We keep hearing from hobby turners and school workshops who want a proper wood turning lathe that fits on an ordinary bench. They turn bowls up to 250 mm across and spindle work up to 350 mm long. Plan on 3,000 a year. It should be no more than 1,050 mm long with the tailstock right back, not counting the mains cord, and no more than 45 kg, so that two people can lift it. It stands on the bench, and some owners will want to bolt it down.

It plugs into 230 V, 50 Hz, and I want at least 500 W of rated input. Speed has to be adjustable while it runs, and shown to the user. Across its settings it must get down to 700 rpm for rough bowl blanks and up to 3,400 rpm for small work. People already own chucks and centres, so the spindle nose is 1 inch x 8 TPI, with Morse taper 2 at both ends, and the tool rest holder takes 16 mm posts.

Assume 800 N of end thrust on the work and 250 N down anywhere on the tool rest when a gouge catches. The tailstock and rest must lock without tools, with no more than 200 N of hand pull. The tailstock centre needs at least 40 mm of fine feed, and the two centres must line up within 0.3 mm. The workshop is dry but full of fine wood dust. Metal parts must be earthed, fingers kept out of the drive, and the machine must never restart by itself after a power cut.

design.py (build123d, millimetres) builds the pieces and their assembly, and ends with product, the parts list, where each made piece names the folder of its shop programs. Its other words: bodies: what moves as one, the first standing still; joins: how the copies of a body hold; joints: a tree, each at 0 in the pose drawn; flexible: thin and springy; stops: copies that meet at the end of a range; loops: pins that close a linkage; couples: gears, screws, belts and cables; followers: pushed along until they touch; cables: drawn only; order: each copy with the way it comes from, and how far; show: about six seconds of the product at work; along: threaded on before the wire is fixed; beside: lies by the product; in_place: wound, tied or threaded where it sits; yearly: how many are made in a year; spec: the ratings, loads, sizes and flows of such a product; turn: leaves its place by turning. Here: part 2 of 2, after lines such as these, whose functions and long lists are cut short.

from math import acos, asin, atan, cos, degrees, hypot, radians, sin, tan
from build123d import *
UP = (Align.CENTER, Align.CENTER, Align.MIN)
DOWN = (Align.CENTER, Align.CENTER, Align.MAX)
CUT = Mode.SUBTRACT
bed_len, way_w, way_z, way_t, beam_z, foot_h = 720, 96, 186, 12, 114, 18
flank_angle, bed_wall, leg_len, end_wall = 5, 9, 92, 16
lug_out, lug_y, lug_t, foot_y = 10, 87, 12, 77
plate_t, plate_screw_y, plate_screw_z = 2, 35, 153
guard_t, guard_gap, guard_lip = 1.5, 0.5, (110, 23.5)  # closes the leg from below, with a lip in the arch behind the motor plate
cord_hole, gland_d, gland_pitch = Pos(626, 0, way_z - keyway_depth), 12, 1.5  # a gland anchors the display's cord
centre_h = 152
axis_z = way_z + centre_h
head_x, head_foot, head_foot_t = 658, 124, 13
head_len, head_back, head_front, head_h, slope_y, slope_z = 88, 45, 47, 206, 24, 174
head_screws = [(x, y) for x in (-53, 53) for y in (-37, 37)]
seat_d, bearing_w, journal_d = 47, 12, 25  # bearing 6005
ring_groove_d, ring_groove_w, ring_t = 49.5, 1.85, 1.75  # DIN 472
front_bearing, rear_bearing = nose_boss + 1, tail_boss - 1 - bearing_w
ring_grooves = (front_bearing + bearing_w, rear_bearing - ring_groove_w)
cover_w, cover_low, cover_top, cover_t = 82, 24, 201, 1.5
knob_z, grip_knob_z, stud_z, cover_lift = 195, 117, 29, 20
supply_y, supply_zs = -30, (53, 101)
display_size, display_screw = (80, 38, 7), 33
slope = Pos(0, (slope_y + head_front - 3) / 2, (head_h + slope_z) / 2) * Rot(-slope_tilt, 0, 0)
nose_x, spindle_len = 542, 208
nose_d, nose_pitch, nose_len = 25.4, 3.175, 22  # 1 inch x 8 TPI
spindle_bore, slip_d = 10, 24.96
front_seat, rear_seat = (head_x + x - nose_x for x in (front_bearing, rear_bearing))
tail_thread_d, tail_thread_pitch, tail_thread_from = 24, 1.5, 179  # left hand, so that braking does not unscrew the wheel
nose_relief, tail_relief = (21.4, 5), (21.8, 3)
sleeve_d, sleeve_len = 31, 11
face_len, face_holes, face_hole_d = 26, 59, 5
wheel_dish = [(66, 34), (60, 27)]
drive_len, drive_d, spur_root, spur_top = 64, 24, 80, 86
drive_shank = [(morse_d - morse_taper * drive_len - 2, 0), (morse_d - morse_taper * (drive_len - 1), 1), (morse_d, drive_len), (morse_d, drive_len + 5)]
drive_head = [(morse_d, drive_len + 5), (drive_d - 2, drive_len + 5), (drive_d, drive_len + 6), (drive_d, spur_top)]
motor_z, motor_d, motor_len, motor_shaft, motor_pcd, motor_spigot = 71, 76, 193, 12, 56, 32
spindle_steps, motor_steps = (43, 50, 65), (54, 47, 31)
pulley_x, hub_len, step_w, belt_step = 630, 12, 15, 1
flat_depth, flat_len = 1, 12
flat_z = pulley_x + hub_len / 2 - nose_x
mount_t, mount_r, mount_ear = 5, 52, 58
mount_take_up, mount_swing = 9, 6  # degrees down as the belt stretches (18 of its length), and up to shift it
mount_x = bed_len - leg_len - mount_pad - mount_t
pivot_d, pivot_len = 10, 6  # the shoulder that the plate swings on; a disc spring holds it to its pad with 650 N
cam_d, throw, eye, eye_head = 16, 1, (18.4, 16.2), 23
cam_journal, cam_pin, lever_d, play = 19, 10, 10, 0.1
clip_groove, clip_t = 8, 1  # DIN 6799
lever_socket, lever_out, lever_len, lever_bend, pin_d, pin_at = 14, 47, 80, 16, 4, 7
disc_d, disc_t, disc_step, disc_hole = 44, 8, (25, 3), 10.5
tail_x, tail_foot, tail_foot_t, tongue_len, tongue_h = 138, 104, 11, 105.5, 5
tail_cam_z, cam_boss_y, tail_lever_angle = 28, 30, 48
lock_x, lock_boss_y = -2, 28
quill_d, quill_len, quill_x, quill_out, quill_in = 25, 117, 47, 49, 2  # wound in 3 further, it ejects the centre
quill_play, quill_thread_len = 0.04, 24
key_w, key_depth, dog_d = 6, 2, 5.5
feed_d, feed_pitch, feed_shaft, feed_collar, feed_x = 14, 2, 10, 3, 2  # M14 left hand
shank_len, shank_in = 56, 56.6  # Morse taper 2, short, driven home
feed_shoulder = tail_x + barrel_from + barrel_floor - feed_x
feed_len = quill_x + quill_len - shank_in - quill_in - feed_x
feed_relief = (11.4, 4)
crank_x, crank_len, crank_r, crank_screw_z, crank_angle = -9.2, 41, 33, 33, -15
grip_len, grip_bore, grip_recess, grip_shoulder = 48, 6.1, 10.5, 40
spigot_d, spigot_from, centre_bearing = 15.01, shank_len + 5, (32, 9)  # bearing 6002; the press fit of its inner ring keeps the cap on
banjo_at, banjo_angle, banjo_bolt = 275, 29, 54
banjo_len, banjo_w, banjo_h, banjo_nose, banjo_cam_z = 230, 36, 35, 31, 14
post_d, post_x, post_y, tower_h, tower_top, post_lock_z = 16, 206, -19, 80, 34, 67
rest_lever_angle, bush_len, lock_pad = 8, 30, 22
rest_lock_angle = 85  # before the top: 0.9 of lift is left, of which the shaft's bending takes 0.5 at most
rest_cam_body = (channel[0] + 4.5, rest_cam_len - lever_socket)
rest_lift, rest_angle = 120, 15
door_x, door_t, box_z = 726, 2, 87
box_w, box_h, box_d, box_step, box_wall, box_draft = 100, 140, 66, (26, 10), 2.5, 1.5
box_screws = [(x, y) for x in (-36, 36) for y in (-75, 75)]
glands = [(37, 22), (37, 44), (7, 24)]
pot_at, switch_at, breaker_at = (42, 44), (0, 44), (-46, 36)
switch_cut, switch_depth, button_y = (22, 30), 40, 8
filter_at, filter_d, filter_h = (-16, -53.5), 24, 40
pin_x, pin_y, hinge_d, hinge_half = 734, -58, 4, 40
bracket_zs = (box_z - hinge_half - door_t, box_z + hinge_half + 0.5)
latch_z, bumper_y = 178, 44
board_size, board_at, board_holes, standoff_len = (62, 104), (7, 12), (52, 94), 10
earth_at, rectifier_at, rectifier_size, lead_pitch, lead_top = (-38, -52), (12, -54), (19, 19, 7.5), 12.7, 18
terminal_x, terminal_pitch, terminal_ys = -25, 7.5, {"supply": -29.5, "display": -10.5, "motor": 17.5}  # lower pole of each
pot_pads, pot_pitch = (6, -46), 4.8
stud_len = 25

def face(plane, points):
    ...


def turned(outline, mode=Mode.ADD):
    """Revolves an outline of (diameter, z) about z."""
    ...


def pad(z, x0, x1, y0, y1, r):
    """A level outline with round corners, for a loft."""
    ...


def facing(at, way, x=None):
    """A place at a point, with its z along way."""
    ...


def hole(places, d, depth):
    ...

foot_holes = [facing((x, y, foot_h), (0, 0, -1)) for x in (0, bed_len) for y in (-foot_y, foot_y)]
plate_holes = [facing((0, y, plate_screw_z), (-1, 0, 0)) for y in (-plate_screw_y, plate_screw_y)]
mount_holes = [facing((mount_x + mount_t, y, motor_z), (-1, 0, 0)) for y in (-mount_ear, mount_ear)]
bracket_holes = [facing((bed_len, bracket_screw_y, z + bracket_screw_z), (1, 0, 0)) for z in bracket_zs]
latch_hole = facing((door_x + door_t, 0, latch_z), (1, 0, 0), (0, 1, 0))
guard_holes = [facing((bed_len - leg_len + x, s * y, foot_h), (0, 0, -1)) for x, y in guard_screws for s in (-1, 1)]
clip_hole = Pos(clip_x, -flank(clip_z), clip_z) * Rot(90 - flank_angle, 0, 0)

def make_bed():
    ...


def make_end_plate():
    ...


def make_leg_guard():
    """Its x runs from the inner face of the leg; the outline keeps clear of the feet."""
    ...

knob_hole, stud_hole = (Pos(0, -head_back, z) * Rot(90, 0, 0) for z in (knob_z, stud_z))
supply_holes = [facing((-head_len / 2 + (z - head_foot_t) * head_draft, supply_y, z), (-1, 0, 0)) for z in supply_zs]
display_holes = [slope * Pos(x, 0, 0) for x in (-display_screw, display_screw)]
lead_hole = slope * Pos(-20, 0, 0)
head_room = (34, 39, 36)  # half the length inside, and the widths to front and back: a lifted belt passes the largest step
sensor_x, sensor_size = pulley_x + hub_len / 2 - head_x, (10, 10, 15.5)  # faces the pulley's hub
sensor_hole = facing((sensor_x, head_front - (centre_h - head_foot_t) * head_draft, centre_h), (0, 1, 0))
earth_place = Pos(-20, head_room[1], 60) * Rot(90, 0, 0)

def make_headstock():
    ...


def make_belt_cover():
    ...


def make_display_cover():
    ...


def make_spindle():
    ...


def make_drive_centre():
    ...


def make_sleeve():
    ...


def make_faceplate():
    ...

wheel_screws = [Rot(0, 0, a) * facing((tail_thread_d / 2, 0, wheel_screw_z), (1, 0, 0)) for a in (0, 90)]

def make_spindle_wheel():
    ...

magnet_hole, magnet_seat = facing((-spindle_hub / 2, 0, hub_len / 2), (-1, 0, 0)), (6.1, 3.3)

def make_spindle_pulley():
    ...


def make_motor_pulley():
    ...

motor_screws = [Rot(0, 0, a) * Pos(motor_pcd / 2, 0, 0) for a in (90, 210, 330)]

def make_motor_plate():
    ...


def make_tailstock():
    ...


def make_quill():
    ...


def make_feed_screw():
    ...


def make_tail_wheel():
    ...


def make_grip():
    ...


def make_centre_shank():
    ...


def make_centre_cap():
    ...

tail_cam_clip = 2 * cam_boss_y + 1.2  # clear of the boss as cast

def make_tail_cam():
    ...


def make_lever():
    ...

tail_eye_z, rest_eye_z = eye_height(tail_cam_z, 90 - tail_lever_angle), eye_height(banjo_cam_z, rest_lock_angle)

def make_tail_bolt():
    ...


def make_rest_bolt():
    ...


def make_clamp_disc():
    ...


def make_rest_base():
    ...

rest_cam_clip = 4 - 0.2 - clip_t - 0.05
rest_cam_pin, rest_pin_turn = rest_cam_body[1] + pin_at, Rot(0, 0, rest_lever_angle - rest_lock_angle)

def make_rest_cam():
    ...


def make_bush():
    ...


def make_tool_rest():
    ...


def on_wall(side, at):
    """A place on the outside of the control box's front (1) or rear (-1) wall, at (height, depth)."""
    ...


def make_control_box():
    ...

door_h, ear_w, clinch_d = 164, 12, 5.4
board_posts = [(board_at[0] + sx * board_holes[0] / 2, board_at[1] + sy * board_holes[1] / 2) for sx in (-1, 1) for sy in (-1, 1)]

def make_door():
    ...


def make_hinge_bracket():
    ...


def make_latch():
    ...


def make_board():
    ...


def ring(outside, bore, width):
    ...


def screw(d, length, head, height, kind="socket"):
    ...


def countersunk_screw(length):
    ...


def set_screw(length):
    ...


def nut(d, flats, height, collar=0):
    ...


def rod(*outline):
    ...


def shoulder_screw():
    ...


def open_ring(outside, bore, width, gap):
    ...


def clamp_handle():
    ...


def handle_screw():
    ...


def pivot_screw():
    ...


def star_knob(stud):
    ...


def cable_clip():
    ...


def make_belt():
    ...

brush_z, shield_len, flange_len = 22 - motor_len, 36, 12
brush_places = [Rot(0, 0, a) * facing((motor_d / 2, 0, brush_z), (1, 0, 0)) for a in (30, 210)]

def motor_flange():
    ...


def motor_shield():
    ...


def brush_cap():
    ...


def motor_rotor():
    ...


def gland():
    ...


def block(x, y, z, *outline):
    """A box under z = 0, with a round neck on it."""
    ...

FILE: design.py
def no_volt_switch():
    w, h = (v - 0.3 for v in switch_cut)
    with BuildPart() as switch:
        Box(w, h, switch_depth, align=DOWN)
        extrude(pad(0, -14, 14, -18, 18, 2), 4)
        for s in (-1, 1):  # barbs behind the wall
            extrude(face(Plane.YZ, [(s * h / 2, -box_wall - 0.1), (s * (h / 2 + 0.7), -box_wall - 0.1), (s * h / 2, -10)]), 4, both=True)
        with Locations((0, 0, -switch_depth)):
            with GridLocations(12, 16, 2, 2):
                Box(6.3, 0.8, 7, align=DOWN)
        with Locations((0, button_y, 4), (0, -button_y, 4)):
            Box(18.4, 12.4, 8, align=DOWN, mode=CUT)
    return switch.part


def switch_button():
    with BuildPart() as button:
        extrude(pad(-1, -9.2, 9.2, -6.2, 6.2, 1.5), 10)
    return button.part

def mains_filter():
    with BuildPart() as can:
        turned([(filter_d, 0), (filter_d, filter_h - 1), (filter_d - 2, filter_h)])
        hole([facing((0, 0, 0), (0, 0, -1))], 4, 8)
        with Locations((0, 0, filter_h)):
            with GridLocations(11, 10, 2, 2):
                Box(4.8, 0.8, 6, align=UP)
    return can.part


def potentiometer():
    with BuildPart() as pot:
        turned([(24, -11), (24, 0), (10, 0), (10, 9)])
        hole([(0, 0, 9)], 6, 15)
    return pot.part


def speed_knob():
    with BuildPart() as knob:
        turned([(30, 0), (30, 3), (22, 5), (20, 18)])
        hole([facing((0, 0, 0), (0, 0, -1))], 6, 12)
    return knob.part


def display_supply():
    with BuildPart() as unit:
        with Locations((0, 7, 0)):
            Box(60, 22, 14, align=DOWN)
        with GridLocations(supply_zs[1] - supply_zs[0], 1, 2, 1):
            Cylinder(2, 10, align=DOWN, mode=CUT)
    return unit.part


def speed_sensor():
    with BuildPart() as sensor:
        Box(*sensor_size, align=DOWN)
        hole([(0, 0, 0)], 4, 11)
    return sensor.part


def wire_clip():
    with BuildPart() as clip:
        Box(8, 10, 6, align=UP)
        with Locations(Pos(0, 0, 3) * Rot(90, 0, 0)):
            Cylinder(2, 10, mode=CUT)
    return clip.part


def bridge_rectifier():
    with BuildPart() as bridge:
        Box(*rectifier_size, align=UP)
        with GridLocations(lead_pitch, lead_pitch, 2, 2):
            Cylinder(0.65, lead_top, align=UP)
        Hole(1.9)
    return bridge.part


def mains_plug():
    with BuildPart() as plug:
        turned([(10, -20), (14, 0), (36, 12), (36, 32)])
        with Locations((0, 9.5, 32), (0, -9.5, 32)):
            Cylinder(2.4, 19, align=UP)
    return plug.part


def along_bed(x, z, turn=0):
    """A place whose z runs toward the headstock, with its x down."""
    return Pos(x, 0, z) * Rot(0, 90, 0) * Rot(0, 0, turn)


def across_bed(x, y, z):
    """A place whose x runs across the bed and whose y points up."""
    return facing((x, y, z), (1, 0, 0), (0, 1, 0))


def spot(place, x=0, y=0, z=0):
    return [round(v, 3) for v in (place * Pos(x, y, z)).position]


def way(place, x=0, y=0, z=1):
    return [round(v, 5) for v in (place * Pos(x, y, z)).position - place.position]


head = Pos(head_x, 0, way_z)
spindle = along_bed(nose_x, axis_z, -90)
spindle_wheel = spindle * Pos(0, 0, rear_seat + bearing_w + sleeve_len)
cover = head * Pos(0, -head_back, 0) * Rot(90, 0, 0)
motor = across_bed(mount_x, 0, motor_z)
motor_lock = facing((mount_x - 1.6, mount_ear, motor_z), (-1, 0, 0), (0, cos(radians(15)), sin(radians(15))))
tail = Pos(tail_x, 0, way_z)
tail_cam = tail * Pos(0, -cam_boss_y, tail_cam_z) * Rot(-90, 0, 0) * Rot(0, 0, -tail_lever_angle)
quill = along_bed(quill_x, axis_z)
shank = quill * Pos(0, 0, quill_len - shank_in)
quill_lock = facing((tail_x + lock_x, key_depth - stud_len - (quill_d - quill_play) / 2, axis_z), (0, -1, 0), (0, 0, -1))
crank = along_bed(crank_x, axis_z, crank_angle)
grip = crank * Pos(crank_r, 0, 0) * Rot(180, 0, 0)
rest_foot = Pos(banjo_at, 0, way_z) * Rot(0, 0, banjo_angle)
banjo = rest_foot * Pos(-banjo_bolt, 0, 0)
rest_cam = banjo * across_bed(-4, 0, banjo_cam_z) * Rot(0, 0, rest_lock_angle)
bush = rest_cam * Pos(0, 0, rest_cam_body[1]) * rest_pin_turn
post = banjo * Pos(post_x, post_y, rest_lift) * Rot(0, 0, rest_angle - banjo_angle)
post_lock = banjo * Pos(post_x, post_y + (post_d - play) / 2 + stud_len, post_lock_z) * Rot(-90, 0, 0) * Rot(0, 0, -62)
door = across_bed(door_x, 0, box_z)
box = door * Pos(0, 0, door_t)
board = door * Pos(*board_at, standoff_len)
rectifier = box * Pos(*rectifier_at, 0)
pot, switch, breaker = (box * on_wall(1, at) for at in (pot_at, switch_at, breaker_at))
gland_places = [box * on_wall(-1, at) for at in glands]
inside = Pos(0, 0, -box_wall)
flip = Rot(180, 0, 0)
supply = head * facing((-head_room[0], supply_y, sum(supply_zs) / 2), (-1, 0, 0), (0, 0, 1))
sensor = head * facing((sensor_x, head_room[1], centre_h), (0, 1, 0), (1, 0, 0))
clip = head * Pos(-27, head_room[1], 126) * Rot(90, 0, 0)
plug = Pos(850, 170, 18) * Rot(0, -90, 0)
filter_place = box * Pos(*filter_at, 0)
(small_d, small_z), (_, rim_z) = drive_shank[1], drive_head[2]
drive_tilt = degrees(atan((drive_d - small_d) / 2 / (rim_z - small_z)))
drive_centre = Pos(60, 115, 0) * Rot(0, 90 - drive_tilt, 0) * Pos(-small_d / 2, 0, -small_z)

if __name__ == "__main__":
    washer_8, pan_4, pin = ring(16, 8.4, 1.6), screw(4, 8, 8, 3.1, "pan"), ring(pin_d, 2.4, 16)
    handle, lever, disc, lock_nut = clamp_handle(), make_lever(), make_clamp_disc(), nut(10, 16, 8.4, 3)
    e_clip, set_8, stud = open_ring(16, clip_groove, clip_t, 6.5), set_screw(8), shoulder_screw()
    panel_nut, bracket = nut(10, 16, 5), make_hinge_bracket()
    balls = Pos(0, 0, bearing_w / 2) * Torus(18, 3)  # a bearing's row of balls, in the groove of its inner ring
    cross = Rot(90, 0, 0) * Pos(0, 0, -8)
    assembly = Compound(children=[
        Pos(0, 0, 0) * make_bed(),  # Bed-1
        *[p * flip * rod((34, -foot_h), (34, 4 - foot_h), (22, 0), (8, 0), (8, lug_t + 1)) for p in foot_holes],  # Foot
        across_bed(-plate_t, 0, plate_screw_z) * make_end_plate(),  # End plate-1
        *[p * Pos(0, 0, plate_t) * screw(10, 16, 16, 10) for p in plate_holes],  # End screw, thread lock
        Pos(bed_len - leg_len, 0, foot_h - guard_t) * make_leg_guard(),  # Leg guard-1
        *[p * Pos(0, 0, guard_t) * pan_4 for p in guard_holes],  # Guard screw
        clip_hole * cable_clip(),  # Cable clip-1
        clip_hole * Pos(0, 0, 2) * screw(5, 10, 9.5, 3.7, "pan"),  # Clip screw-1
        head * make_headstock(),  # Headstock-1
        *[head * Pos(x, y, head_foot_t) * washer_8 for x, y in head_screws],  # Washer
        *[head * Pos(x, y, head_foot_t + 1.6) * screw(8, 25, 13, 8) for x, y in head_screws],  # Headstock screw
        *[along_bed(head_x + x, axis_z) * open_ring(ring_groove_d, 42, ring_t, 8) for x in (ring_grooves[0], rear_bearing - ring_t)],  # Bore ring
        *[spindle * Pos(0, 0, z) * (ring(seat_d, 32, bearing_w) + balls) for z in (front_seat, rear_seat)],  # Bearing outer ring
        *[spindle * Pos(0, 0, z) * (ring(32, journal_d, bearing_w) - balls) for z in (front_seat, rear_seat)],  # Bearing inner ring
        spindle * make_spindle(),  # Spindle-1
        spindle * Pos(0, 0, nose_len - face_len) * make_faceplate(),  # Faceplate-1
        spindle * Pos(0, 0, rear_seat + bearing_w) * make_sleeve(),  # Sleeve-1
        spindle_wheel * make_spindle_wheel(),  # Spindle handwheel-1
        *[spindle_wheel * s * Pos(0, 0, 8) * set_8 for s in wheel_screws],  # Brass-tipped set screw, thread lock
        spindle * Pos(0, 0, pulley_x - nose_x) * make_spindle_pulley(),  # Spindle pulley-1
        spindle * facing((slip_d / 2 - flat_depth + 8, 0, flat_z), (1, 0, 0)) * set_8,  # Set screw, thread lock-1
        across_bed(pulley_x + hub_len + (belt_step + 0.5) * step_w, 0, motor_z) * make_belt(),  # Belt-1
        cover * make_belt_cover(),  # Belt cover-1
        cover * Pos(0, knob_z, cover_t) * star_knob(10),  # Knob screw-1
        cover * Pos(0, grip_knob_z, cover_t) * star_knob(0),  # Cover knob-1
        cover * Pos(0, grip_knob_z, 0) * flip * screw(6, 16, 12, 4.6, "pan"),  # Cover knob screw-1
        cover * Pos(0, 70, cover_t + 0.2) * block(60, 11, 0.2),  # Warning label-1
        head * stud_hole * stud,  # Shoulder screw, thread lock-1
        head * slope * Pos(0, 0, 1) * block(30, 30, 1),  # Display pad-1
        head * slope * Pos(0, 0, display_size[2] - 2) * block(58, 33, display_size[2] - 3),  # Speed display-1
        head * slope * make_display_cover(),  # Display cover-1
        *[head * p * Pos(0, 0, display_size[2]) * screw(4, 16, 7.6, 2.2, "button") for p in display_holes],  # Button screw
        supply * display_supply(),  # Display supply-1

        *[head * p * Pos(0, 0, 0.07) * screw(4, 16, 7.6, 2.2, "button") for p in supply_holes],  # Button screw
        head * sensor_hole * Pos(0, 0, 0.07) * screw(4, 16, 7.6, 2.2, "button"),  # Button screw-5
        sensor * speed_sensor(),  # Speed sensor-1
        spindle * Pos(0, 0, pulley_x - nose_x) * magnet_hole * Pos(0, 0, -magnet_seat[1]) * rod((6, 0), (6, 3)),  # Magnet-1
        clip * wire_clip(),  # Wire clip-1
        *[p * ring(8, 4.3, 0.5) for p in (door * Pos(*earth_at, door_t), head * earth_place)],  # Serrated washer
        head * earth_place * Pos(0, 0, 0.5) * ring(9, 4.3, 0.8),  # Earth tag-2
        head * earth_place * Pos(0, 0, 1.3) * pan_4,  # Earth screw-1
        motor * make_motor_plate(),  # Motor plate-1
        motor * motor_flange(),  # Motor flange-1
        motor * rod((motor_d, shield_len - motor_len), (motor_d, -flange_len)),  # Motor body-1
        motor * motor_shield(),  # Motor end shield-1
        *[motor * p * Pos(0, 0, -1) * brush_cap() for p in brush_places],  # Brush cap
        motor * motor_rotor(),  # Motor shaft-1
        *[motor * s * Pos(0, 0, mount_t) * countersunk_screw(12) for s in motor_screws],  # Motor screw
        motor * Pos(0, 0, pulley_x - mount_x) * make_motor_pulley(),  # Motor pulley-1
        motor * facing((motor_shaft / 2 - flat_depth + 8, 0, pulley_x + hub_len / 2 - mount_x), (1, 0, 0)) * set_8,  # Set screw, thread lock-2
        mount_holes[1] * Pos(0, 0, mount_t) * washer_8,  # Washer-5
        mount_holes[0] * Pos(0, 0, mount_t) * ring(20, 10.2, pivot_len - mount_t),  # Disc spring-1
        mount_holes[0] * Pos(0, 0, pivot_len) * pivot_screw(),  # Pivot screw, thread lock-1
        motor_lock * handle,  # Locking handle-1
        tail * make_tailstock(),  # Tailstock-1
        tail_cam * make_tail_cam(),  # Tailstock cam-1
        tail_cam * lever,  # Cam lever-1
        tail_cam * Pos(0, 0, pin_at) * cross * pin,  # Cross pin-1
        tail_cam * Pos(0, 0, tail_cam_clip) * e_clip,  # Cam clip-1

        Pos(tail_x, 0, tail_eye_z) * make_tail_bolt(),  # Tailstock cam bolt-1
        Pos(tail_x, 0, way_z - way_t) * disc,  # Clamp disc-1
        Pos(tail_x, 0, way_z - way_t - disc_t) * flip * lock_nut,  # Clamp nut-1
        quill * make_quill(),  # Quill-1
        along_bed(feed_x, axis_z, crank_angle) * make_feed_screw(),  # Feed screw-1
        crank * make_tail_wheel(),  # Tailstock handwheel-1
        crank * facing((feed_shaft / 2 - flat_depth + 12, 0, crank_screw_z), (1, 0, 0)) * set_screw(12),  # Handwheel set screw, thread lock-1
        grip * Pos(0, 0, 0.25) * make_grip(),  # Crank grip-1
        grip * rod((5, -9.5), (5, 0), (5.98, 0), (5.98, grip_shoulder), (10, grip_shoulder), (10, grip_shoulder + 4.5)),  # Grip bolt, thread lock-1
        quill_lock * handle,  # Locking handle-2
        shank * make_centre_shank(),  # Centre shank-1
        shank * Pos(0, 0, spigot_from) * ring(20.4, 15, centre_bearing[1]),  # Centre bearing inner ring-1
        shank * Pos(0, 0, spigot_from) * ring(centre_bearing[0], 20.4, centre_bearing[1]),  # Centre bearing outer ring-1
        shank * Pos(0, 0, spigot_from - 1) * make_centre_cap(),  # Centre cap-1
        banjo * make_rest_base(),  # Rest base-1
        rest_cam * make_rest_cam(),  # Rest cam-1
        bush * make_bush(),  # Cam bush-1
        bush * Pos(0, 0, bush_len) * flip * lever,  # Cam lever-2
        *[bush * Pos(0, 0, z) * cross * pin for z in (pin_at, bush_len - pin_at)],  # Cross pin
        rest_cam * Pos(0, 0, rest_cam_clip) * e_clip,  # Cam clip-2
        Pos(banjo_at, 0, rest_eye_z) * Rot(0, 0, banjo_angle + 90) * make_rest_bolt(),  # Rest cam bolt-1
        Pos(banjo_at, 0, way_z - way_t) * disc,  # Clamp disc-2
        Pos(banjo_at, 0, way_z - way_t - disc_t) * flip * lock_nut,  # Clamp nut-2
        post * make_tool_rest(),  # Tool rest-1
        post_lock * handle,  # Locking handle-3
        *[p * handle_screw() for p in (motor_lock, quill_lock, post_lock)],  # Handle screw
        *[across_bed(bed_len, pin_y, z) * bracket for z in bracket_zs],  # Hinge bracket
        *[p * Pos(0, 0, door_t) * pan_4 for p in bracket_holes],  # Bracket screw
        Pos(pin_x, pin_y, bracket_zs[1] + door_t) * rod((hinge_d, -90), (hinge_d, 0), (7, 0), (7, 1.5)),  # Hinge pin-1
        door * make_door(),  # Box door-1
        box * make_control_box(),  # Control box-1
        box * Pos(0, -37, box_d + 0.2) * block(60, 11, 0.2),  # Warning label-2
        *[door * Pos(x, y, 0) * flip * (rod((clinch_d, -0.9), (clinch_d, 0), (7.9, 0), (7.9, 2)) - Cylinder(2, 9)) for x, y in box_screws],  # Clinch nut
        *[box * Pos(x, y, 3) * ring(9, 4.3, 0.5) for x, y in box_screws],  # Spring washer
        *[box * Pos(x, y, 3.5) * pan_4 for x, y in box_screws],  # Box screw
        facing((bed_len, bumper_y, box_z), (1, 0, 0)) * rod((12, 0), (10, door_x - bed_len)),  # Door bumper-1
        *[door * Pos(x, y, 0) * ring(4.2, 3, standoff_len) for x, y in board_posts],  # Standoff
        board * make_board(),  # Speed board-1
        *[door * Pos(x, y, standoff_len + 1.6) * screw(3, 6, 5.6, 2.4, "pan") for x, y in board_posts],  # Board screw
        door * Pos(*earth_at, 0) * rod((4, 0), (4, 12)),  # Earth stud-1
        door * Pos(*earth_at, door_t + 0.5) * ring(9, 4.3, 0.8),  # Earth tag-1
        door * Pos(*earth_at, door_t + 1.3) * nut(4, 7, 3.2),  # Earth nut-1
        door * Pos(*rectifier_at, 0) * rod((3, 0), (3, 16)),  # Rectifier stud-1
        rectifier * bridge_rectifier(),  # Rectifier-1
        rectifier * Pos(0, 0, rectifier_size[2]) * nut(3, 5.5, 2.4, 1.6),  # Rectifier nut-1
        *[p * gland() for p in (*gland_places, cord_hole)],  # Cable gland
        *[p * inside * flip * nut(12, 18, 6) for p in gland_places],  # Gland nut
        pot * inside * potentiometer(),  # Potentiometer-1
        pot * inside * rod((6, -6), (6, 21)),  # Potentiometer shaft-1
        pot * Pos(0, 0, 6.5 + 0.5) * speed_knob(),  # Speed knob-1
        switch * no_volt_switch(),  # Switch-1
        switch * Pos(0, button_y, 0) * switch_button(),  # Start button-1
        switch * Pos(0, -button_y, 0) * switch_button(),  # Stop button-1
        filter_place * mains_filter(),  # Mains filter-1
        door * Pos(*filter_at, -0.5) * ring(8, 4.3, 0.5),  # Serrated washer-3
        door * Pos(*filter_at, -0.5) * flip * pan_4,  # Earth screw-2
        breaker * inside * block(24, 14, 24, (10, 0), (10, 9), (6, 9), (6, 13)),  # Overload protector-1
        *[p * panel_nut for p in (pot, breaker)],  # Panel nut
        latch_hole * make_latch(),  # Latch-1
        latch_hole * Pos(0, 0, door_t) * ring(9, 5.7, 0.5),  # Wave washer-1
        latch_hole * stud,  # Shoulder screw, thread lock-2
        plug * mains_plug(),  # Mains plug-1
        drive_centre * make_drive_centre(),  # Drive centre-1
    ])


def copies(name, *numbers):
    return [f"{name}-{n}" for n in numbers or (1,)]


def made(folder, material, finish, **more):
    return {"folder": folder, "material": material, "finish": finish, **more}


def thread(male, d, pitch, z0, z1, place=Pos(0, 0, 0)):
    return {"male": male, "d": d, "pitch": pitch, "from": spot(place, z=z0), "to": spot(place, z=z1)}


def joint(name, kind, on, place, axis=None, **more):
    return {"name": name, "type": kind, "on": on, "moves": name, "at": spot(place), "axis": axis or way(place), **more}


def put(names, direction, travel):
    return {"put": [names] if isinstance(names, str) else names, "from": list(direction), "travel": travel}


def cable(d, finish, *points):
    return {"d": d, "finish": finish, "through": [list(p) for p in points]}


def core(colour, start, *rest):
    """A core in the control box, between two ends, through places in the box."""
    return cable(2, f"{colour} plastic", start, *[("door", spot(box, *p)) for p in rest[:-1]], rest[-1])


def display_wire(colour, dx, dy, *points):
    """A 5 V wire in the headstock, on through the hole under the display."""
    return cable(1.3, f"{colour} plastic", *[("frame", p) for p in points], *[("frame", spot(head * lead_hole, dx, dy, z), way(slope)) for z in (-10, 1)])


def pole(terminal, upper):
    return "door", spot(board, terminal_x - 2, terminal_ys[terminal] + upper * terminal_pitch, 6)


IRON, FREE, C45, SHEET = "cast iron", "free-cutting steel 11SMnPb30", "steel C45", "steel DC01"
RED, GREY, BLACK = "#c4161c paint", "#3d424c paint", "#26262a paint"
MOTOR = "permanent magnet motor 180 V DC 550 W 3000 rpm"
POT = "mains-rated potentiometer 100k 0.5 W, plastic case, shaft and M10 bush"
SWITCH = "two-pole no-volt release switch 230 V 8 A, snap-in, with start and stop buttons"
HANDLE = "adjustable clamping lever 78, stud M8x25 with dog point"
PX, NX, PY, NY, PZ, NZ = (1, 0, 0), (-1, 0, 0), (0, 1, 0), (0, -1, 0), (0, 0, 1), (0, 0, -1)
tail_back = tail_foot / 2 + 1 - tail_x
banjo_way = way(banjo, 1, 0, 0)
door_hardware = ["Earth stud-1", "Rectifier stud-1", *copies("Standoff", 1, 2, 3, 4), *copies("Clinch nut", 1, 2, 3, 4)]
motor_cord, display_cord, mains_cord = (("door", spot(p, z=-9)) for p in gland_places)
switch_in, switch_out = ([("door", spot(switch, x, y, -switch_depth - 7)) for x in (-6, 6)] for y in (8, -8))
filter_in, filter_out = ([("door", spot(filter_place, x, y, filter_h + 6)) for x in (5.5, -5.5)] for y in (5, -5))
breaker_in, breaker_out = (("door", spot(breaker * inside, x, 0, -24)) for x in (-6, 6))
supply_end = ("frame", spot(supply, -30, 12, -7), PZ)
plus_lead, live_lead, minus_lead, neutral_lead = (("door", spot(rectifier, x * lead_pitch / 2, y * lead_pitch / 2, lead_top)) for x, y in ((-1, -1), (1, -1), (1, 1), (-1, 1)))
earth_tag = ("door", spot(door, earth_at[0], earth_at[1] + 4.5, door_t + 1.3))

product = {
    "name": "Bench wood turning lathe",
    "yearly": 3000,
    "spec": {"volts": 230, "watts": 550, "ip": 20, "rpm": 3800, "grams": 38000,
             "work": [{"drive": "feed", "by": "hand", "out": "quill", "travel": quill_out + quill_in, "newtons": 1000}],
             "loads": [{"on": "Tool rest-1", "newtons": 300, "way": NZ}, {"on": "Centre cap-1", "newtons": 1000, "way": NX},
                       {"on": "Faceplate-1", "newtons": 1000, "way": PX}]},
    "pieces": {
        "Bed": made("bed", IRON, GREY),
        "End plate": made("end_plate", SHEET, GREY),
        "Leg guard": made("leg_guard", SHEET, BLACK),
        "Headstock": made("headstock", IRON, RED),
        "Spindle": made("spindle", C45, "blackened steel", threads=[
            thread(True, nose_d, nose_pitch, 0, nose_len - nose_relief[1]),
            thread(True, tail_thread_d, tail_thread_pitch, tail_thread_from + tail_relief[1], spindle_len)]),
        "Faceplate": made("faceplate", IRON, "#54443f paint", threads=[thread(False, nose_d, nose_pitch, 0, face_len)]),
        "Sleeve": made("sleeve", FREE, "blackened steel"),
        "Spindle handwheel": made("spindle_wheel", IRON, "chrome", threads=[thread(False, tail_thread_d, tail_thread_pitch, 0, wheel_dish[1][1])]),
        "Spindle pulley": made("spindle_pulley", "aluminium 6061-T6", "aluminium"),
        "Motor pulley": made("motor_pulley", "aluminium 6061-T6", "aluminium"),
        "Belt cover": made("belt_cover", SHEET, BLACK),
        "Display cover": made("display_cover", "ABS V0", "black plastic"),
        "Motor plate": made("motor_plate", "mild steel S235", BLACK),
        "Tailstock": made("tailstock", IRON, RED),
        "Tailstock cam": made("tail_cam", C45, "blackened steel"),
        "Cam lever": made("lever", C45, "chrome"),
        "Tailstock cam bolt": made("tail_bolt", C45, "blackened steel"),
        "Clamp disc": made("clamp_disc", FREE, "blackened steel"),
        "Quill": made("quill", C45, "steel", threads=[thread(False, feed_d, feed_pitch, 0, quill_thread_len)]),
        "Feed screw": made("feed_screw", FREE, "steel", threads=[thread(True, feed_d, feed_pitch, feed_shoulder + feed_collar + feed_relief[1], feed_len)]),
        "Tailstock handwheel": made("tail_wheel", IRON, "chrome"),
        "Crank grip": made("grip", FREE, "chrome"),
        "Centre shank": made("centre_shank", C45, "steel"),
        "Centre cap": made("centre_cap", C45, "blackened steel"),
        "Drive centre": made("drive_centre", C45, "steel"),
        "Rest base": made("rest_base", IRON, RED),
        "Rest cam": made("rest_cam", "alloy steel 42CrMo4", "blackened steel"),
        "Cam bush": made("bush", FREE, "blackened steel"),
        "Rest cam bolt": made("rest_bolt", C45, "blackened steel"),
        "Tool rest": made("tool_rest", "ductile iron", GREY),
        "Hinge bracket": made("hinge_bracket", "structural steel S355", BLACK),
        "Box door": made("door", SHEET, BLACK),
        "Control box": made("control_box", "ABS V0", "black plastic"),
        "Latch": made("latch", "structural steel S355", "zinc steel"),
        "Speed board": made("board", "FR4", "green plastic"),
        "Foot": {"bought": "rubber machine foot 34 x 18, M8 stud", "finish": "black rubber", "grams": 25, "threads": [thread(True, 8, 1.25, 0, lug_t + 1)]},
        "End screw, thread lock": {"bought": "ISO4762 M10x16", "finish": "blackened steel"},
        "Cable clip": {"bought": "nylon cable clip for 7 mm cord", "finish": "black plastic", "material": "PA6"},
        "Clip screw": {"bought": "ISO7045 M5x10"},
        "Guard screw": {"bought": "ISO7045 M4x8"},
        "Washer": {"bought": "ISO7089 M8"},
        "Headstock screw": {"bought": "ISO4762 M8x25", "finish": "blackened steel"},
        "Bore ring": {"bought": "retaining ring for bores DIN 472 47 x 1.75", "material": "spring steel", "finish": "blackened steel", "flexible": True},
        "Bearing outer ring": {"bought": "BEARING 6005"},
        "Bearing inner ring": {"bought": "BEARING 6005"},
        "Set screw, thread lock": {"bought": "ISO4026 M6x8"},
        "Brass-tipped set screw, thread lock": {"bought": "set screw M6x8 with a brass pad", "material": "steel", "finish": "blackened steel", "threads": [thread(True, 6, 1, 0, -8)]},
        "Belt": {"bought": "ribbed belt 4 PJ 686", "material": "rubber", "finish": "black rubber"},
        "Knob screw": {"bought": "star knob 25 with stud M6x10", "finish": "black plastic", "grams": 10, "threads": [thread(True, 6, 1, 0, -10)]},
        "Cover knob": {"bought": "star knob 25 with M6 bush", "finish": "black plastic", "grams": 8, "threads": [thread(False, 6, 1, 0, 16)]},
        "Cover knob screw": {"bought": "ISO7045 M6x16"},
        "Warning label": {"bought": "self-adhesive label 60 x 11: unplug, and wait until the spindle stands still", "finish": "yellow plastic", "grams": 1},
        "Shoulder screw, thread lock": {"bought": "shoulder screw DIN 923 M4 x 2.5", "material": "steel", "finish": "blackened steel", "threads": [thread(True, 4, 0.7, 0, -6)]},
        "Display pad": {"bought": "self-adhesive foam pad 30 x 30 x 1.5", "material": "foam", "finish": "black rubber"},
        "Speed display": {"bought": "LED speed display module 5 V 0.5 W", "finish": "dark red plastic", "grams": 15},
        "Display supply": {"bought": "potted switch-mode power supply 230 V AC or DC to 5 V 2 W", "finish": "black plastic", "grams": 60,
                           "threads": [thread(False, 4, 0.7, 0, -10, Pos(x, 0, 0)) for x in (-24, 24)]},
        "Speed sensor": {"bought": "potted Hall speed sensor 5 V with lead", "finish": "black plastic", "grams": 5, "threads": [thread(False, 4, 0.7, 0, -11)]},
        "Magnet": {"bought": "MAGNET 6x3"},
        "Wire clip": {"bought": "self-adhesive wire clip", "material": "PA6", "finish": "black plastic"},
        "Serrated washer": {"bought": "serrated lock washer DIN 6798 A 4.3", "material": "spring steel", "finish": "zinc steel"},  # bites through the paint
        "Button screw": {"bought": "ISO7380 M4x16"},
        "Motor flange": {"bought": MOTOR, "finish": "aluminium", "grams": 200, "threads": [thread(False, 6, 1, 0, -10, s) for s in motor_screws]},
        "Motor body": {"bought": MOTOR, "finish": "black paint", "grams": 3200},
        "Motor end shield": {"bought": MOTOR, "finish": "aluminium", "grams": 300},
        "Brush cap": {"bought": MOTOR, "finish": "black plastic", "grams": 5},
        "Motor shaft": {"bought": MOTOR, "finish": "steel"},
        "Motor screw": {"bought": "ISO10642 M6x12"},
        "Pivot screw, thread lock": {"bought": "socket shoulder screw 10 x 6, M8", "material": "steel", "finish": "blackened steel", "threads": [thread(True, 8, 1.25, -pivot_len, -pivot_len - 11)]},
        "Disc spring": {"bought": "disc spring DIN 2093 B 20 x 10.2 x 0.8, free height 1.35", "material": "spring steel", "finish": "blackened steel"},
        "Locking handle": {"bought": HANDLE, "finish": "#2c2d30 plastic", "grams": 70, "threads": [thread(True, 8, 1.25, 0, 4 - stud_len)]},
        "Handle screw": {"bought": HANDLE, "finish": "zinc steel", "grams": 1},
        "Cross pin": {"bought": "slotted spring pin ISO 8752 4 x 16", "material": "spring steel", "finish": "blackened steel"},
        "Cam clip": {"bought": "DIN6799 8", "finish": "blackened steel"},
        "Clamp nut": {"bought": "ISO7040 M10"},
        "Handwheel set screw, thread lock": {"bought": "ISO4026 M6x12"},
        "Grip bolt, thread lock": {"bought": "shoulder screw ISO 7379 6 x 40, M5", "material": "steel", "finish": "steel", "threads": [thread(True, 5, 0.8, 0, -9.5)]},
        "Centre bearing inner ring": {"bought": "BEARING 6002"},  # shielded, with C3 clearance for its two press fits
        "Centre bearing outer ring": {"bought": "BEARING 6002"},
        "Bracket screw": {"bought": "ISO7045 M4x8"},
        "Hinge pin": {"bought": "loose hinge pin with a head, 4 x 90", "material": "steel", "finish": "blackened steel"},
        "Clinch nut": {"bought": "CLINCH M4"},
        "Spring washer": {"bought": "DIN137 M4"},
        "Door bumper": {"bought": "self-adhesive rubber bumper 12 x 6.5", "material": "rubber", "finish": "black rubber"},  # squeezed by the latched door
        "Box screw": {"bought": "ISO7045 M4x8", "finish": "blackened steel"},
        "Standoff": {"bought": "STANDOFF M3x10"},
        "Board screw": {"bought": "ISO7045 M3x6"},
        "Earth stud": {"bought": "STUD M4x12"},
        "Earth tag": {"bought": "ring terminal M4 for the earth cores", "material": "copper", "finish": "tin"},
        "Earth screw": {"bought": "ISO7045 M4x8"},
        "Earth nut": {"bought": "ISO4032 M4"},
        "Rectifier stud": {"bought": "STUD M3x16"},
        "Rectifier": {"bought": "bridge rectifier BR1010 1000 V 10 A, wire leads", "finish": "black plastic", "grams": 6},
        "Rectifier nut": {"bought": "ISO10511 M3"},
        "Cable gland": {"bought": "GLAND M12", "finish": "black plastic"},
        "Gland nut": {"bought": "ISO4035 M12x1.5"},
        "Potentiometer": {"bought": POT, "finish": "black plastic", "grams": 10, "threads": [thread(True, 10, 0.75, 0, 9)]},
        "Potentiometer shaft": {"bought": POT, "finish": "black plastic", "grams": 2},
        "Speed knob": {"bought": "push-on pointer knob 30 for a 6 mm shaft", "material": "ABS", "finish": "black plastic"},
        "Switch": {"bought": SWITCH, "finish": "black plastic", "grams": 45},
        "Start button": {"bought": SWITCH, "finish": "green plastic", "grams": 2},
        "Stop button": {"bought": SWITCH, "finish": "red plastic", "grams": 2},
        "Mains filter": {"bought": "mains filter 250 V 6 A in an earthed can with an M4 bush", "finish": "aluminium", "grams": 45, "threads": [thread(False, 4, 0.7, 0, 8)]},
        "Overload protector": {"bought": "thermal overload circuit breaker 250 V 4 A", "finish": "black plastic", "grams": 15, "threads": [thread(True, 10, 0.75, 0, 9)]},
        "Panel nut": {"bought": "nylon panel nut M10 x 0.75", "material": "PA6", "finish": "black plastic", "threads": [thread(False, 10, 0.75, 0, 5)]},
        "Wave washer": {"bought": "wave spring washer 5.7 x 9 x 0.15, free height 1.2", "material": "spring steel", "finish": "blackened steel"},
        "Mains plug": {"bought": "earthed mains plug 230 V 16 A on its cord", "finish": "black plastic", "grams": 50},
    },

    "bodies": {
        "frame": ["Bed-1"],
        "spindle": ["Spindle-1", "Sleeve-1", "Spindle handwheel-1", "Spindle pulley-1", "Magnet-1", "Set screw, thread lock-1",
                    *copies("Brass-tipped set screw, thread lock", 1, 2), *copies("Bearing inner ring", 1, 2)],
        "faceplate": ["Faceplate-1"],
        "cover screw": ["Knob screw-1"],
        "cover": ["Belt cover-1", "Cover knob-1", "Cover knob screw-1", "Warning label-1"],
        "motor mount": ["Motor plate-1", "Motor flange-1", "Motor body-1", "Motor end shield-1", *copies("Brush cap", 1, 2), *copies("Motor screw", 1, 2, 3)],
        "motor": ["Motor shaft-1", "Motor pulley-1", "Set screw, thread lock-2"],
        "motor lock": ["Locking handle-1", "Handle screw-1"],
        "tailstock": ["Tailstock-1"],
        "tail cam": ["Tailstock cam-1", "Cam lever-1", "Cross pin-1", "Cam clip-1"],
        "tail bolt": ["Tailstock cam bolt-1", "Clamp nut-1"],
        "tail disc": ["Clamp disc-1"],
        "quill": ["Quill-1", "Centre shank-1", "Centre bearing inner ring-1"],
        "live centre": ["Centre cap-1", "Centre bearing outer ring-1"],
        "feed": ["Feed screw-1", "Tailstock handwheel-1", "Handwheel set screw, thread lock-1", "Grip bolt, thread lock-1"],
        "grip": ["Crank grip-1"],
        "quill lock": ["Locking handle-2", "Handle screw-2"],
        "rest clamp": ["Clamp disc-2"],
        "rest bolt": ["Rest cam bolt-1", "Clamp nut-2"],
        "rest base": ["Rest base-1"],
        "rest cam": ["Rest cam-1", "Cam bush-1", "Cam lever-2", "Cam clip-2", *copies("Cross pin", 2, 3)],
        "rest": ["Tool rest-1"],
        "rest lock": ["Locking handle-3", "Handle screw-3"],
        "door": ["Box door-1", "Control box-1", "Warning label-2", "Speed board-1", "Earth stud-1", "Earth tag-1", "Earth nut-1", "Potentiometer-1", "Switch-1", "Overload protector-1",
                 "Rectifier stud-1", "Rectifier-1", "Rectifier nut-1", "Mains filter-1", "Earth screw-2", *copies("Serrated washer", 1, 3),
                 *copies("Clinch nut", 1, 2, 3, 4), *copies("Spring washer", 1, 2, 3, 4),
                 *copies("Box screw", 1, 2, 3, 4), *copies("Standoff", 1, 2, 3, 4), *copies("Board screw", 1, 2, 3, 4),
                 *copies("Cable gland", 1, 2, 3), *copies("Gland nut", 1, 2, 3), *copies("Panel nut", 1, 2)],
        "speed knob": ["Potentiometer shaft-1", "Speed knob-1"],
        "start": ["Start button-1"],
        "stop": ["Stop button-1"],
        "latch": ["Latch-1"],
    },
    "beside": ["Drive centre-1"],
    "joins": [
        *[[f"Bearing outer ring-{n}", "Headstock-1", "press"] for n in (1, 2)],
        ["Bearing inner ring-1", "Spindle-1", "press"],
        *[[f"Bore ring-{n}", "Headstock-1", "snap"] for n in (1, 2)],
        ["Cross pin-1", "Tailstock cam-1", "press"], ["Cross pin-2", "Cam bush-1", "press"], ["Cross pin-3", "Cam bush-1", "press"],
        ["Cam clip-1", "Tailstock cam-1", "snap"], ["Cam clip-2", "Rest cam-1", "snap"],
        ["Centre shank-1", "Quill-1", "press"],  # a self-holding Morse taper, pushed home by hand and ejected by the feed screw
        ["Centre bearing inner ring-1", "Centre shank-1", "press"], ["Centre bearing outer ring-1", "Centre cap-1", "press"],
        *[[c, "Box door-1", "press"] for c in door_hardware],
        ["Speed knob-1", "Potentiometer shaft-1", "press"], ["Switch-1", "Control box-1", "snap"],
        ["Hinge pin-1", "Hinge bracket-2", "rests"],
        ["Display pad-1", "Headstock-1", "glue"], ["Wire clip-1", "Headstock-1", "glue"], ["Door bumper-1", "Bed-1", "glue"], ["Magnet-1", "Spindle pulley-1", "glue"],
        ["Warning label-1", "Belt cover-1", "glue"], ["Warning label-2", "Control box-1", "glue"],
    ],
    "joints": [
        joint("spindle", "hinge", "frame", spindle),
        joint("faceplate", "screw", "spindle", spindle, NX, pitch=nose_pitch, range=[0, 7 * 360], comes_out=True),
        joint("cover screw", "screw", "frame", cover * Pos(0, knob_z, 0), pitch=1, range=[0, 9 * 360], comes_out=True),
        joint("cover", "slide", "frame", cover, PZ, range=[0, cover_lift], after={"cover screw": 180}, holds_by=["Knob screw-1", "Belt cover-1"]),
        joint("motor lock", "screw", "frame", motor_lock, pitch=1.25, range=[0, 76]),
        joint("motor mount", "hinge", "frame", mount_holes[0], PX, range=[-mount_take_up, mount_swing], after={"motor lock": 45}, holds_by=["Washer-5", "Motor plate-1"]),
        joint("motor", "hinge", "motor mount", motor),
        joint("tailstock", "slide", "frame", tail, PX, range=[tail_back, 179], after={"tail cam": 60, "rest cam": 70, "rest clamp.slide": 150}, holds_by=["Clamp disc-1", "Bed-1"]),

        joint("tail cam", "hinge", "tailstock", tail_cam, range=[0, 2 * (90 + tail_lever_angle)], holds_by=["Tailstock cam-1", "Tailstock cam bolt-1"]),
        joint("tail bolt", "slide", "tailstock", Pos(tail_x, 0, tail_eye_z), range=[-2 * throw, 0.5]),
        joint("tail disc", "slide", "tailstock", Pos(tail_x, 0, way_z - way_t), range=[-2 * throw, 0]),
        joint("quill lock", "screw", "tailstock", quill_lock, pitch=1.25, range=[0, 11 * 360], comes_out=True),
        joint("feed", "hinge", "tailstock", crank, range=[-quill_in * 360 / feed_pitch, quill_out * 360 / feed_pitch], after={"quill lock": 40}),
        joint("quill", "slide", "tailstock", quill, range=[-quill_in, quill_out], after={"quill lock": 40}, holds_by=["Locking handle-2", "Quill-1"]),
        joint("live centre", "hinge", "quill", shank * Pos(0, 0, spigot_from)),
        joint("grip", "hinge", "feed", grip),
        joint("rest clamp", "turn-slide", "frame", rest_foot, PX, about=PZ, range={"slide": [-115, 157], "turn": [-40, 112]},
              after={"rest cam": 70, "tail cam": 60, "tailstock": tail_back}, holds_by=["Clamp disc-2", "Bed-1"]),
        joint("rest base", "slide", "rest clamp", rest_foot, banjo_way, range=[-114, 4], after={"rest cam": 70, "rest clamp.turn": 61}, holds_by=["Rest base-1", "Bed-1"]),
        joint("rest cam", "hinge", "rest base", rest_cam, range=[0, 170], holds_by=["Rest cam-1", "Rest cam bolt-1"]),
        joint("rest bolt", "slide", "rest clamp", Pos(banjo_at, 0, rest_eye_z), range=[-2 * throw, 0.5]),
        joint("rest lock", "screw", "rest base", post_lock, pitch=1.25, range=[0, 9 * 360], after={"rest cam": 120}, comes_out=True),
        joint("rest", "turn-slide", "rest base", post, range={"slide": [tower_h - rest_lift, 20], "turn": [-180, 180]}, after={"rest lock": 90}, comes_out=True,
              holds_by=["Locking handle-3", "Tool rest-1"]),
        joint("latch", "hinge", "frame", latch_hole, holds_by=["Wave washer-1", "Latch-1"]),
        joint("door", "hinge", "frame", Pos(pin_x, pin_y, box_z), range=[-104, 0], after={"latch": 90}, holds_by=["Latch-1", "Box door-1"]),
        joint("speed knob", "hinge", "door", pot, range=[-135, 135]),
        *[joint(name, "slide", "door", switch * Pos(0, y, 0), range=[-3, 0]) for name, y in (("start", button_y), ("stop", -button_y))],
    ],
    "loops": [
        {"between": ["tail bolt", "tail cam"], "type": "slot", "at": spot(tail_cam, throw, 0, cam_boss_y), "axis": PY, "along": PX},
        {"between": ["rest bolt", "rest cam"], "type": "slot", "at": spot(rest_cam, 0, throw, banjo_bolt + 4), "axis": banjo_way, "along": way(banjo, 0, 1, 0)},
    ],
    "couples": [
        {"follows": "spindle", "drive": "motor", "between": ["Spindle pulley-1", "Motor pulley-1"], "belt": "Belt-1"},
        {"follows": "quill", "drive": "feed", "ratio": feed_pitch / 360, "between": ["Quill-1", "Feed screw-1"], "left": True},
    ],
    "followers": [{"joint": "tail disc", "between": ["Clamp disc-1", "Clamp nut-1"], "toward": -1}],
    "stops": [
        # The cams have no stop of their own: they end where the nut draws the disc tight under the ways
        {"joint": "tail cam", "at": 0, "between": ["Clamp nut-1", "Clamp disc-1"]},
        {"joint": "tail cam", "at": 2 * (90 + tail_lever_angle), "between": ["Clamp nut-1", "Clamp disc-1"]},
        {"joint": "rest cam", "at": 0, "between": ["Clamp nut-2", "Clamp disc-2"]},
        {"joint": "tailstock", "at": tail_back, "between": ["Tailstock-1", "End plate-1"]},
        {"joint": "quill", "at": quill_out, "between": ["Quill-1", "Locking handle-2"]},
        {"joint": "quill", "at": -quill_in, "between": ["Centre shank-1", "Feed screw-1"]},  # wound on, it ejects the centre
        *[{"joint": "motor mount", "at": end, "between": ["Motor plate-1", "Locking handle-1"]} for end in (-mount_take_up, mount_swing)],
        *[{"joint": "cover", "at": end, "between": ["Belt cover-1", "Knob screw-1"]} for end in (0, cover_lift)],
        {"joint": "door", "at": 0, "between": ["Box door-1", "Door bumper-1"]},
    ],
    "cables": [
        cable(6.5, "black rubber", motor_cord, ("door", spot(gland_places[0], z=20), way(gland_places[0])), ("frame", [744, -125, 95]), ("frame", [695, -140, 36]),
              ("frame", [620, -140, 22]), ("frame", [537, -115, 18]), ("frame", [470, -55, 22]), ("motor mount", [445, -10, 36], [-0.3, 0.4, 0.8])),  # to the motor
        cable(6.5, "black rubber", display_cord, ("door", spot(gland_places[1], z=20), way(gland_places[1])), ("frame", [777, -120, 88]), ("frame", [719, -140, 41]),
              ("frame", [624, -133, 29]), ("frame", [567, -95, 42]), ("frame", [559, -52, 75]), ("frame", [560, -40, 112]), ("frame", [585, -18, 152]),
              ("frame", [613, -8, 154]), ("frame", spot(cord_hole, z=-12), PZ), ("frame", spot(cord_hole, z=22), PZ), ("frame", [631, -9, 219]), supply_end),  # to the display supply
        cable(6.5, "black rubber", mains_cord, ("door", spot(gland_places[2], z=20), way(gland_places[2])), ("frame", [762, -110, 96]), ("frame", [790, -112, 84]),
              ("frame", [835, -30, 45]), ("frame", [880, 60, 8]), ("frame", [895, 140, 10]), ("frame", spot(plug, z=-20), way(plug))),  # mains cord
        core("brown", mains_cord, (-32, 8, 38), (-12, 8, 50), switch_in[0]),
        core("blue", mains_cord, (-30, 5, 34), (-12, 7, 39), switch_in[1]),
        core("brown", switch_out[0], (-3, -20, 52), (10, -38, 46), breaker_in),
        core("brown", breaker_out, (10, -45, 38), (-2, -47, 49), filter_in[0]),
        core("blue", switch_out[1], (-8, -16, 42), (-20, -36, 50), filter_in[1]),
        core("brown", filter_out[0], (-2, -60, 48), (14, -61, 32), live_lead),
        core("blue", filter_out[1], (-15, -54, 51), (0, -52, 46), (5, -49, 30), neutral_lead),
        core("red", plus_lead, (3, -54, 26), (-6, -35, 30), (-30, -31, 26), (-31, -20, 14), pole("supply", 0)),
        core("black", minus_lead, (12, -41, 27), (-6, -29, 31), (-28, -24, 32), (-34, -14, 17), pole("supply", 1)),
        core("green", mains_cord, (-38, 0, 20), (-40, -30, 8), earth_tag),
        core("green", earth_tag, (-43, -30, 5), (-42, 20, 6), (-37, 33, 16), motor_cord),
        core("black", pole("motor", 1), (-31, 37, 16), motor_cord), core("red", pole("motor", 0), (-32, 30, 15), motor_cord),
        core("red", pole("display", 1), (-29, 11, 15), (-28, 21, 32), (-33, 34, 43), display_cord),
        core("black", pole("display", 0), (-29, 3, 15), (-31, 18, 32), (-35, 31, 41), display_cord),
        *[core("yellow", ("door", spot(pot * inside, 0, 5 * k - 5, -11)), (24, 35 + 3 * k, 45), (-14 - 3 * k, 22, 56), (-14 - 3 * k, -10, 56), (1, -24 - 3 * k, 38),
               ("door", spot(board, pot_pads[0] + k * pot_pitch, pot_pads[1], 1.6)))
          for k in range(3)],
        core("green", earth_tag, (-45, -30, 6), (-45, 20, 30), (-38, 30, 42), display_cord),
        cable(2, "green plastic", supply_end, ("frame", spot(head, -22, 10, 48)), ("frame", spot(head * earth_place, 0, -4.5, 1.3))),
        *[display_wire(colour, dx, 1, spot(supply, 30, 12 + dx, -7), spot(head, -28, 10, 116 + dx), spot(clip, dx, -7, 3), spot(clip, dx, 7, 3), spot(head, dx - 31, 32, 152))
          for colour, dx in (("red", -0.7), ("black", 0.7))],
        *[display_wire(colour, dx, -1, spot(sensor, dx, -sensor_size[1] / 2, -4)) for colour, dx in (("red", -1.4), ("black", 0), ("yellow", 1.4))],
    ],
    "order": [
        {"put": ["Bed-1"]},
        put(copies("Foot", 1, 2, 3, 4), NZ, 15), put("Leg guard-1", NZ, 25), put(copies("Guard screw", 1, 2, 3, 4), NZ, 15), put("Cable gland-4", PZ, 15), put("Door bumper-1", PX, 10),
        {"group": "headstock", "steps": [
            {"put": ["Headstock-1"]},
            put("Serrated washer-2", NY, 90), put("Earth tag-2", NY, 90), put("Earth screw-1", NY, 90),
            put(["Wire clip-1", "Speed sensor-1"], NY, 90), put("Button screw-5", PY, 20),
            {"put": ["Display supply-1"], "path": [[6, 0, 0], [0, -60, 0]]},
            put(copies("Button screw", 3, 4), NX, 20),
            put("Bore ring-1", NX, 20), put("Bore ring-2", PX, 20), put(["Bearing outer ring-2", "Bearing inner ring-2"], PX, 15),
            {"group": "pulley", "steps": [{"put": ["Spindle pulley-1"]}, put("Magnet-1", way(spindle * magnet_hole), 6)]},
            put("@pulley", NY, 80), {"put": ["Belt-1"], "in_place": "threaded"},  # the endless belt goes in before the spindle
            {"group": "spindle", "steps": [{"put": ["Spindle-1"]}, put(["Bearing outer ring-1", "Bearing inner ring-1"], PX, 160)]},  # pressed by its inner ring
            put("@spindle", NX, 160), put("Set screw, thread lock-1", NY, 40),
            put("Sleeve-1", PX, 45), put("Spindle handwheel-1", PX, 32),
            *[put(f"Brass-tipped set screw, thread lock-{n + 1}", way(spindle_wheel * s), 12) for n, s in enumerate(wheel_screws)],
            put("Display pad-1", way(slope), 10), put("Speed display-1", way(slope), 10), put("Display cover-1", way(slope), 10), put(copies("Button screw", 1, 2), way(slope), 20)]},
        put("@headstock", PZ, 30),
        *[{"put": copies(name, *pair), "path": [[0, 0, 30], [x, 0, 0]]} for name in ("Washer", "Headstock screw") for pair, x in (((1, 2), -80), ((3, 4), 60))],
        {"group": "motor", "steps": [
            {"put": ["Motor flange-1", "Motor body-1", "Motor end shield-1", "Motor shaft-1", *copies("Brush cap", 1, 2)]},
            put("Motor plate-1", PX, 70), put(copies("Motor screw", 1, 2, 3), PX, 15), put("Motor pulley-1", PX, 60), put("Set screw, thread lock-2", PY, 15)]},
        {"put": ["@motor"], "path": [[-70, 0, 0], [0, 0, -130]]},  # the slack belt is looped over its pulley afterwards
        put(["Washer-5", "Disc spring-1"], NX, 10), put("Pivot screw, thread lock-1", NX, 20), put(["Locking handle-1", "Handle screw-1"], NX, 28),
        {"group": "rest base", "steps": [
            {"put": ["Rest base-1"]}, put("Rest cam bolt-1", NZ, 30),
            {"group": "rest cam", "steps": [
                {"put": ["Rest cam-1"]}, put("Cam bush-1", banjo_way, 16), put("Cam lever-2", banjo_way, 16), put(copies("Cross pin", 2, 3), way(bush, 0, 1, 0), 20)]},
            put("@rest cam", banjo_way, 240), put("Cam clip-2", way(rest_cam, -1, 0, 0), 15),
            put("Clamp disc-2", NZ, 30), put("Clamp nut-2", NZ, 16), put("Tool rest-1", PZ, 45), put(["Locking handle-3", "Handle screw-3"], way(post_lock), 28)]},
        put("@rest base", NX, 460),
        {"group": "tailstock", "steps": [
            {"put": ["Tailstock-1"]}, put("Tailstock cam bolt-1", NZ, 50),
            {"group": "tail cam", "steps": [{"put": ["Tailstock cam-1"]}, put("Cam lever-1", NY, 16), put("Cross pin-1", way(tail_cam, 0, 1, 0), 20)]},
            put("@tail cam", NY, 70), put("Cam clip-1", way(tail_cam, -1, 0, 0), 15), put("Clamp disc-1", NZ, 30), put("Clamp nut-1", NZ, 16),
            put("Feed screw-1", PX, 155), put("Tailstock handwheel-1", NX, 35), put("Handwheel set screw, thread lock-1", way(crank, 1, 0, 0), 16),
            put("Crank grip-1", NX, 10), put("Grip bolt, thread lock-1", NX, 60), put("Quill-1", PX, 110), put(["Locking handle-2", "Handle screw-2"], NY, 28),
            {"group": "live centre", "steps": [
                {"put": ["Centre shank-1"]}, put(["Centre bearing inner ring-1", "Centre bearing outer ring-1"], PX, 12),  # pressed by its inner ring
                put("Centre cap-1", PX, 12)]},  # a tube round the shank backs the outer ring
            put("@live centre", PX, 60)]},
        put("@tailstock", NX, 200), put("End plate-1", NX, 10), put(copies("End screw, thread lock", 1, 2), NX, 20),
        put(copies("Hinge bracket", 1, 2), PX, 10), put(copies("Bracket screw", 1, 2), PX, 10),
        {"group": "control box", "steps": [
            {"put": ["Box door-1"]}, put(door_hardware, NX, 22), put("Serrated washer-1", PX, 14),
            put("Earth tag-1", PX, 14), put("Earth nut-1", PX, 14), put("Rectifier-1", PX, 20), put("Rectifier nut-1", PX, 14),
            put("Mains filter-1", PX, 10), put("Serrated washer-3", NX, 10), put("Earth screw-2", NX, 10),
            put("Speed board-1", PX, 10), put(copies("Board screw", 1, 2, 3, 4), PX, 10),
            {"group": "shell", "steps": [
                {"put": ["Control box-1"]}, put("Warning label-2", PX, 10), put(copies("Cable gland", 1, 2, 3), way(gland_places[0]), 12),
                {"put": copies("Gland nut", 1, 2, 3), "path": [way(gland_places[0], z=-8), [-60, 0, 0]]},
                {"put": ["Potentiometer-1", "Potentiometer shaft-1"], "path": [way(pot, z=-24), [-60, 0, 0]]},
                {"put": ["Overload protector-1"], "path": [way(pot, z=-16), [-60, 0, 0]]},
                put(copies("Panel nut", 1, 2), way(pot), 22), put("Speed knob-1", way(pot), 15), put(["Switch-1", "Start button-1", "Stop button-1"], way(pot), 50)]},
            put("@shell", PX, 50), put(copies("Spring washer", 1, 2, 3, 4), PX, 10), put(copies("Box screw", 1, 2, 3, 4), PX, 10)]},
        put("@control box", PX, 30), put("Hinge pin-1", PZ, 95),
        put("Latch-1", PX, 10), put("Wave washer-1", PX, 10), put("Shoulder screw, thread lock-2", PX, 12),
        {"group": "cover", "steps": [{"put": ["Belt cover-1"]}, put("Warning label-1", NY, 10), put("Cover knob screw-1", PY, 20), put("Cover knob-1", NY, 18)]},
        put("Shoulder screw, thread lock-1", NY, 12), {"put": ["@cover"], "path": [[0, 0, 12], [0, -20, 0]]}, put("Knob screw-1", NY, 14),
        put("Faceplate-1", NX, 26), put("Cable clip-1", way(clip_hole), 10), put("Clip screw-1", way(clip_hole), 14), put(["Mains plug-1", "Drive centre-1"], PZ, 30),
    ],
    "show": [
        {"move": {"rest cam": 70, "tail cam": 60, "quill lock": 40}, "seconds": 0.6},
        {"move": {"rest clamp.slide": 120, "tailstock": 100}, "seconds": 1.2},
        {"move": {"rest cam": 0, "tail cam": 0}, "seconds": 0.5},
        {"move": {"feed": 4320}, "seconds": 1.5},
        {"move": {"quill lock": 0, "start": -3}, "seconds": 0.3},
        {"move": {"start": 0, "speed knob": -90}, "seconds": 0.3},
        {"move": {"motor": -2160, "live centre": -2160 * motor_steps[belt_step] / spindle_steps[belt_step]}, "seconds": 2.5, "steady": True},
    ],
}
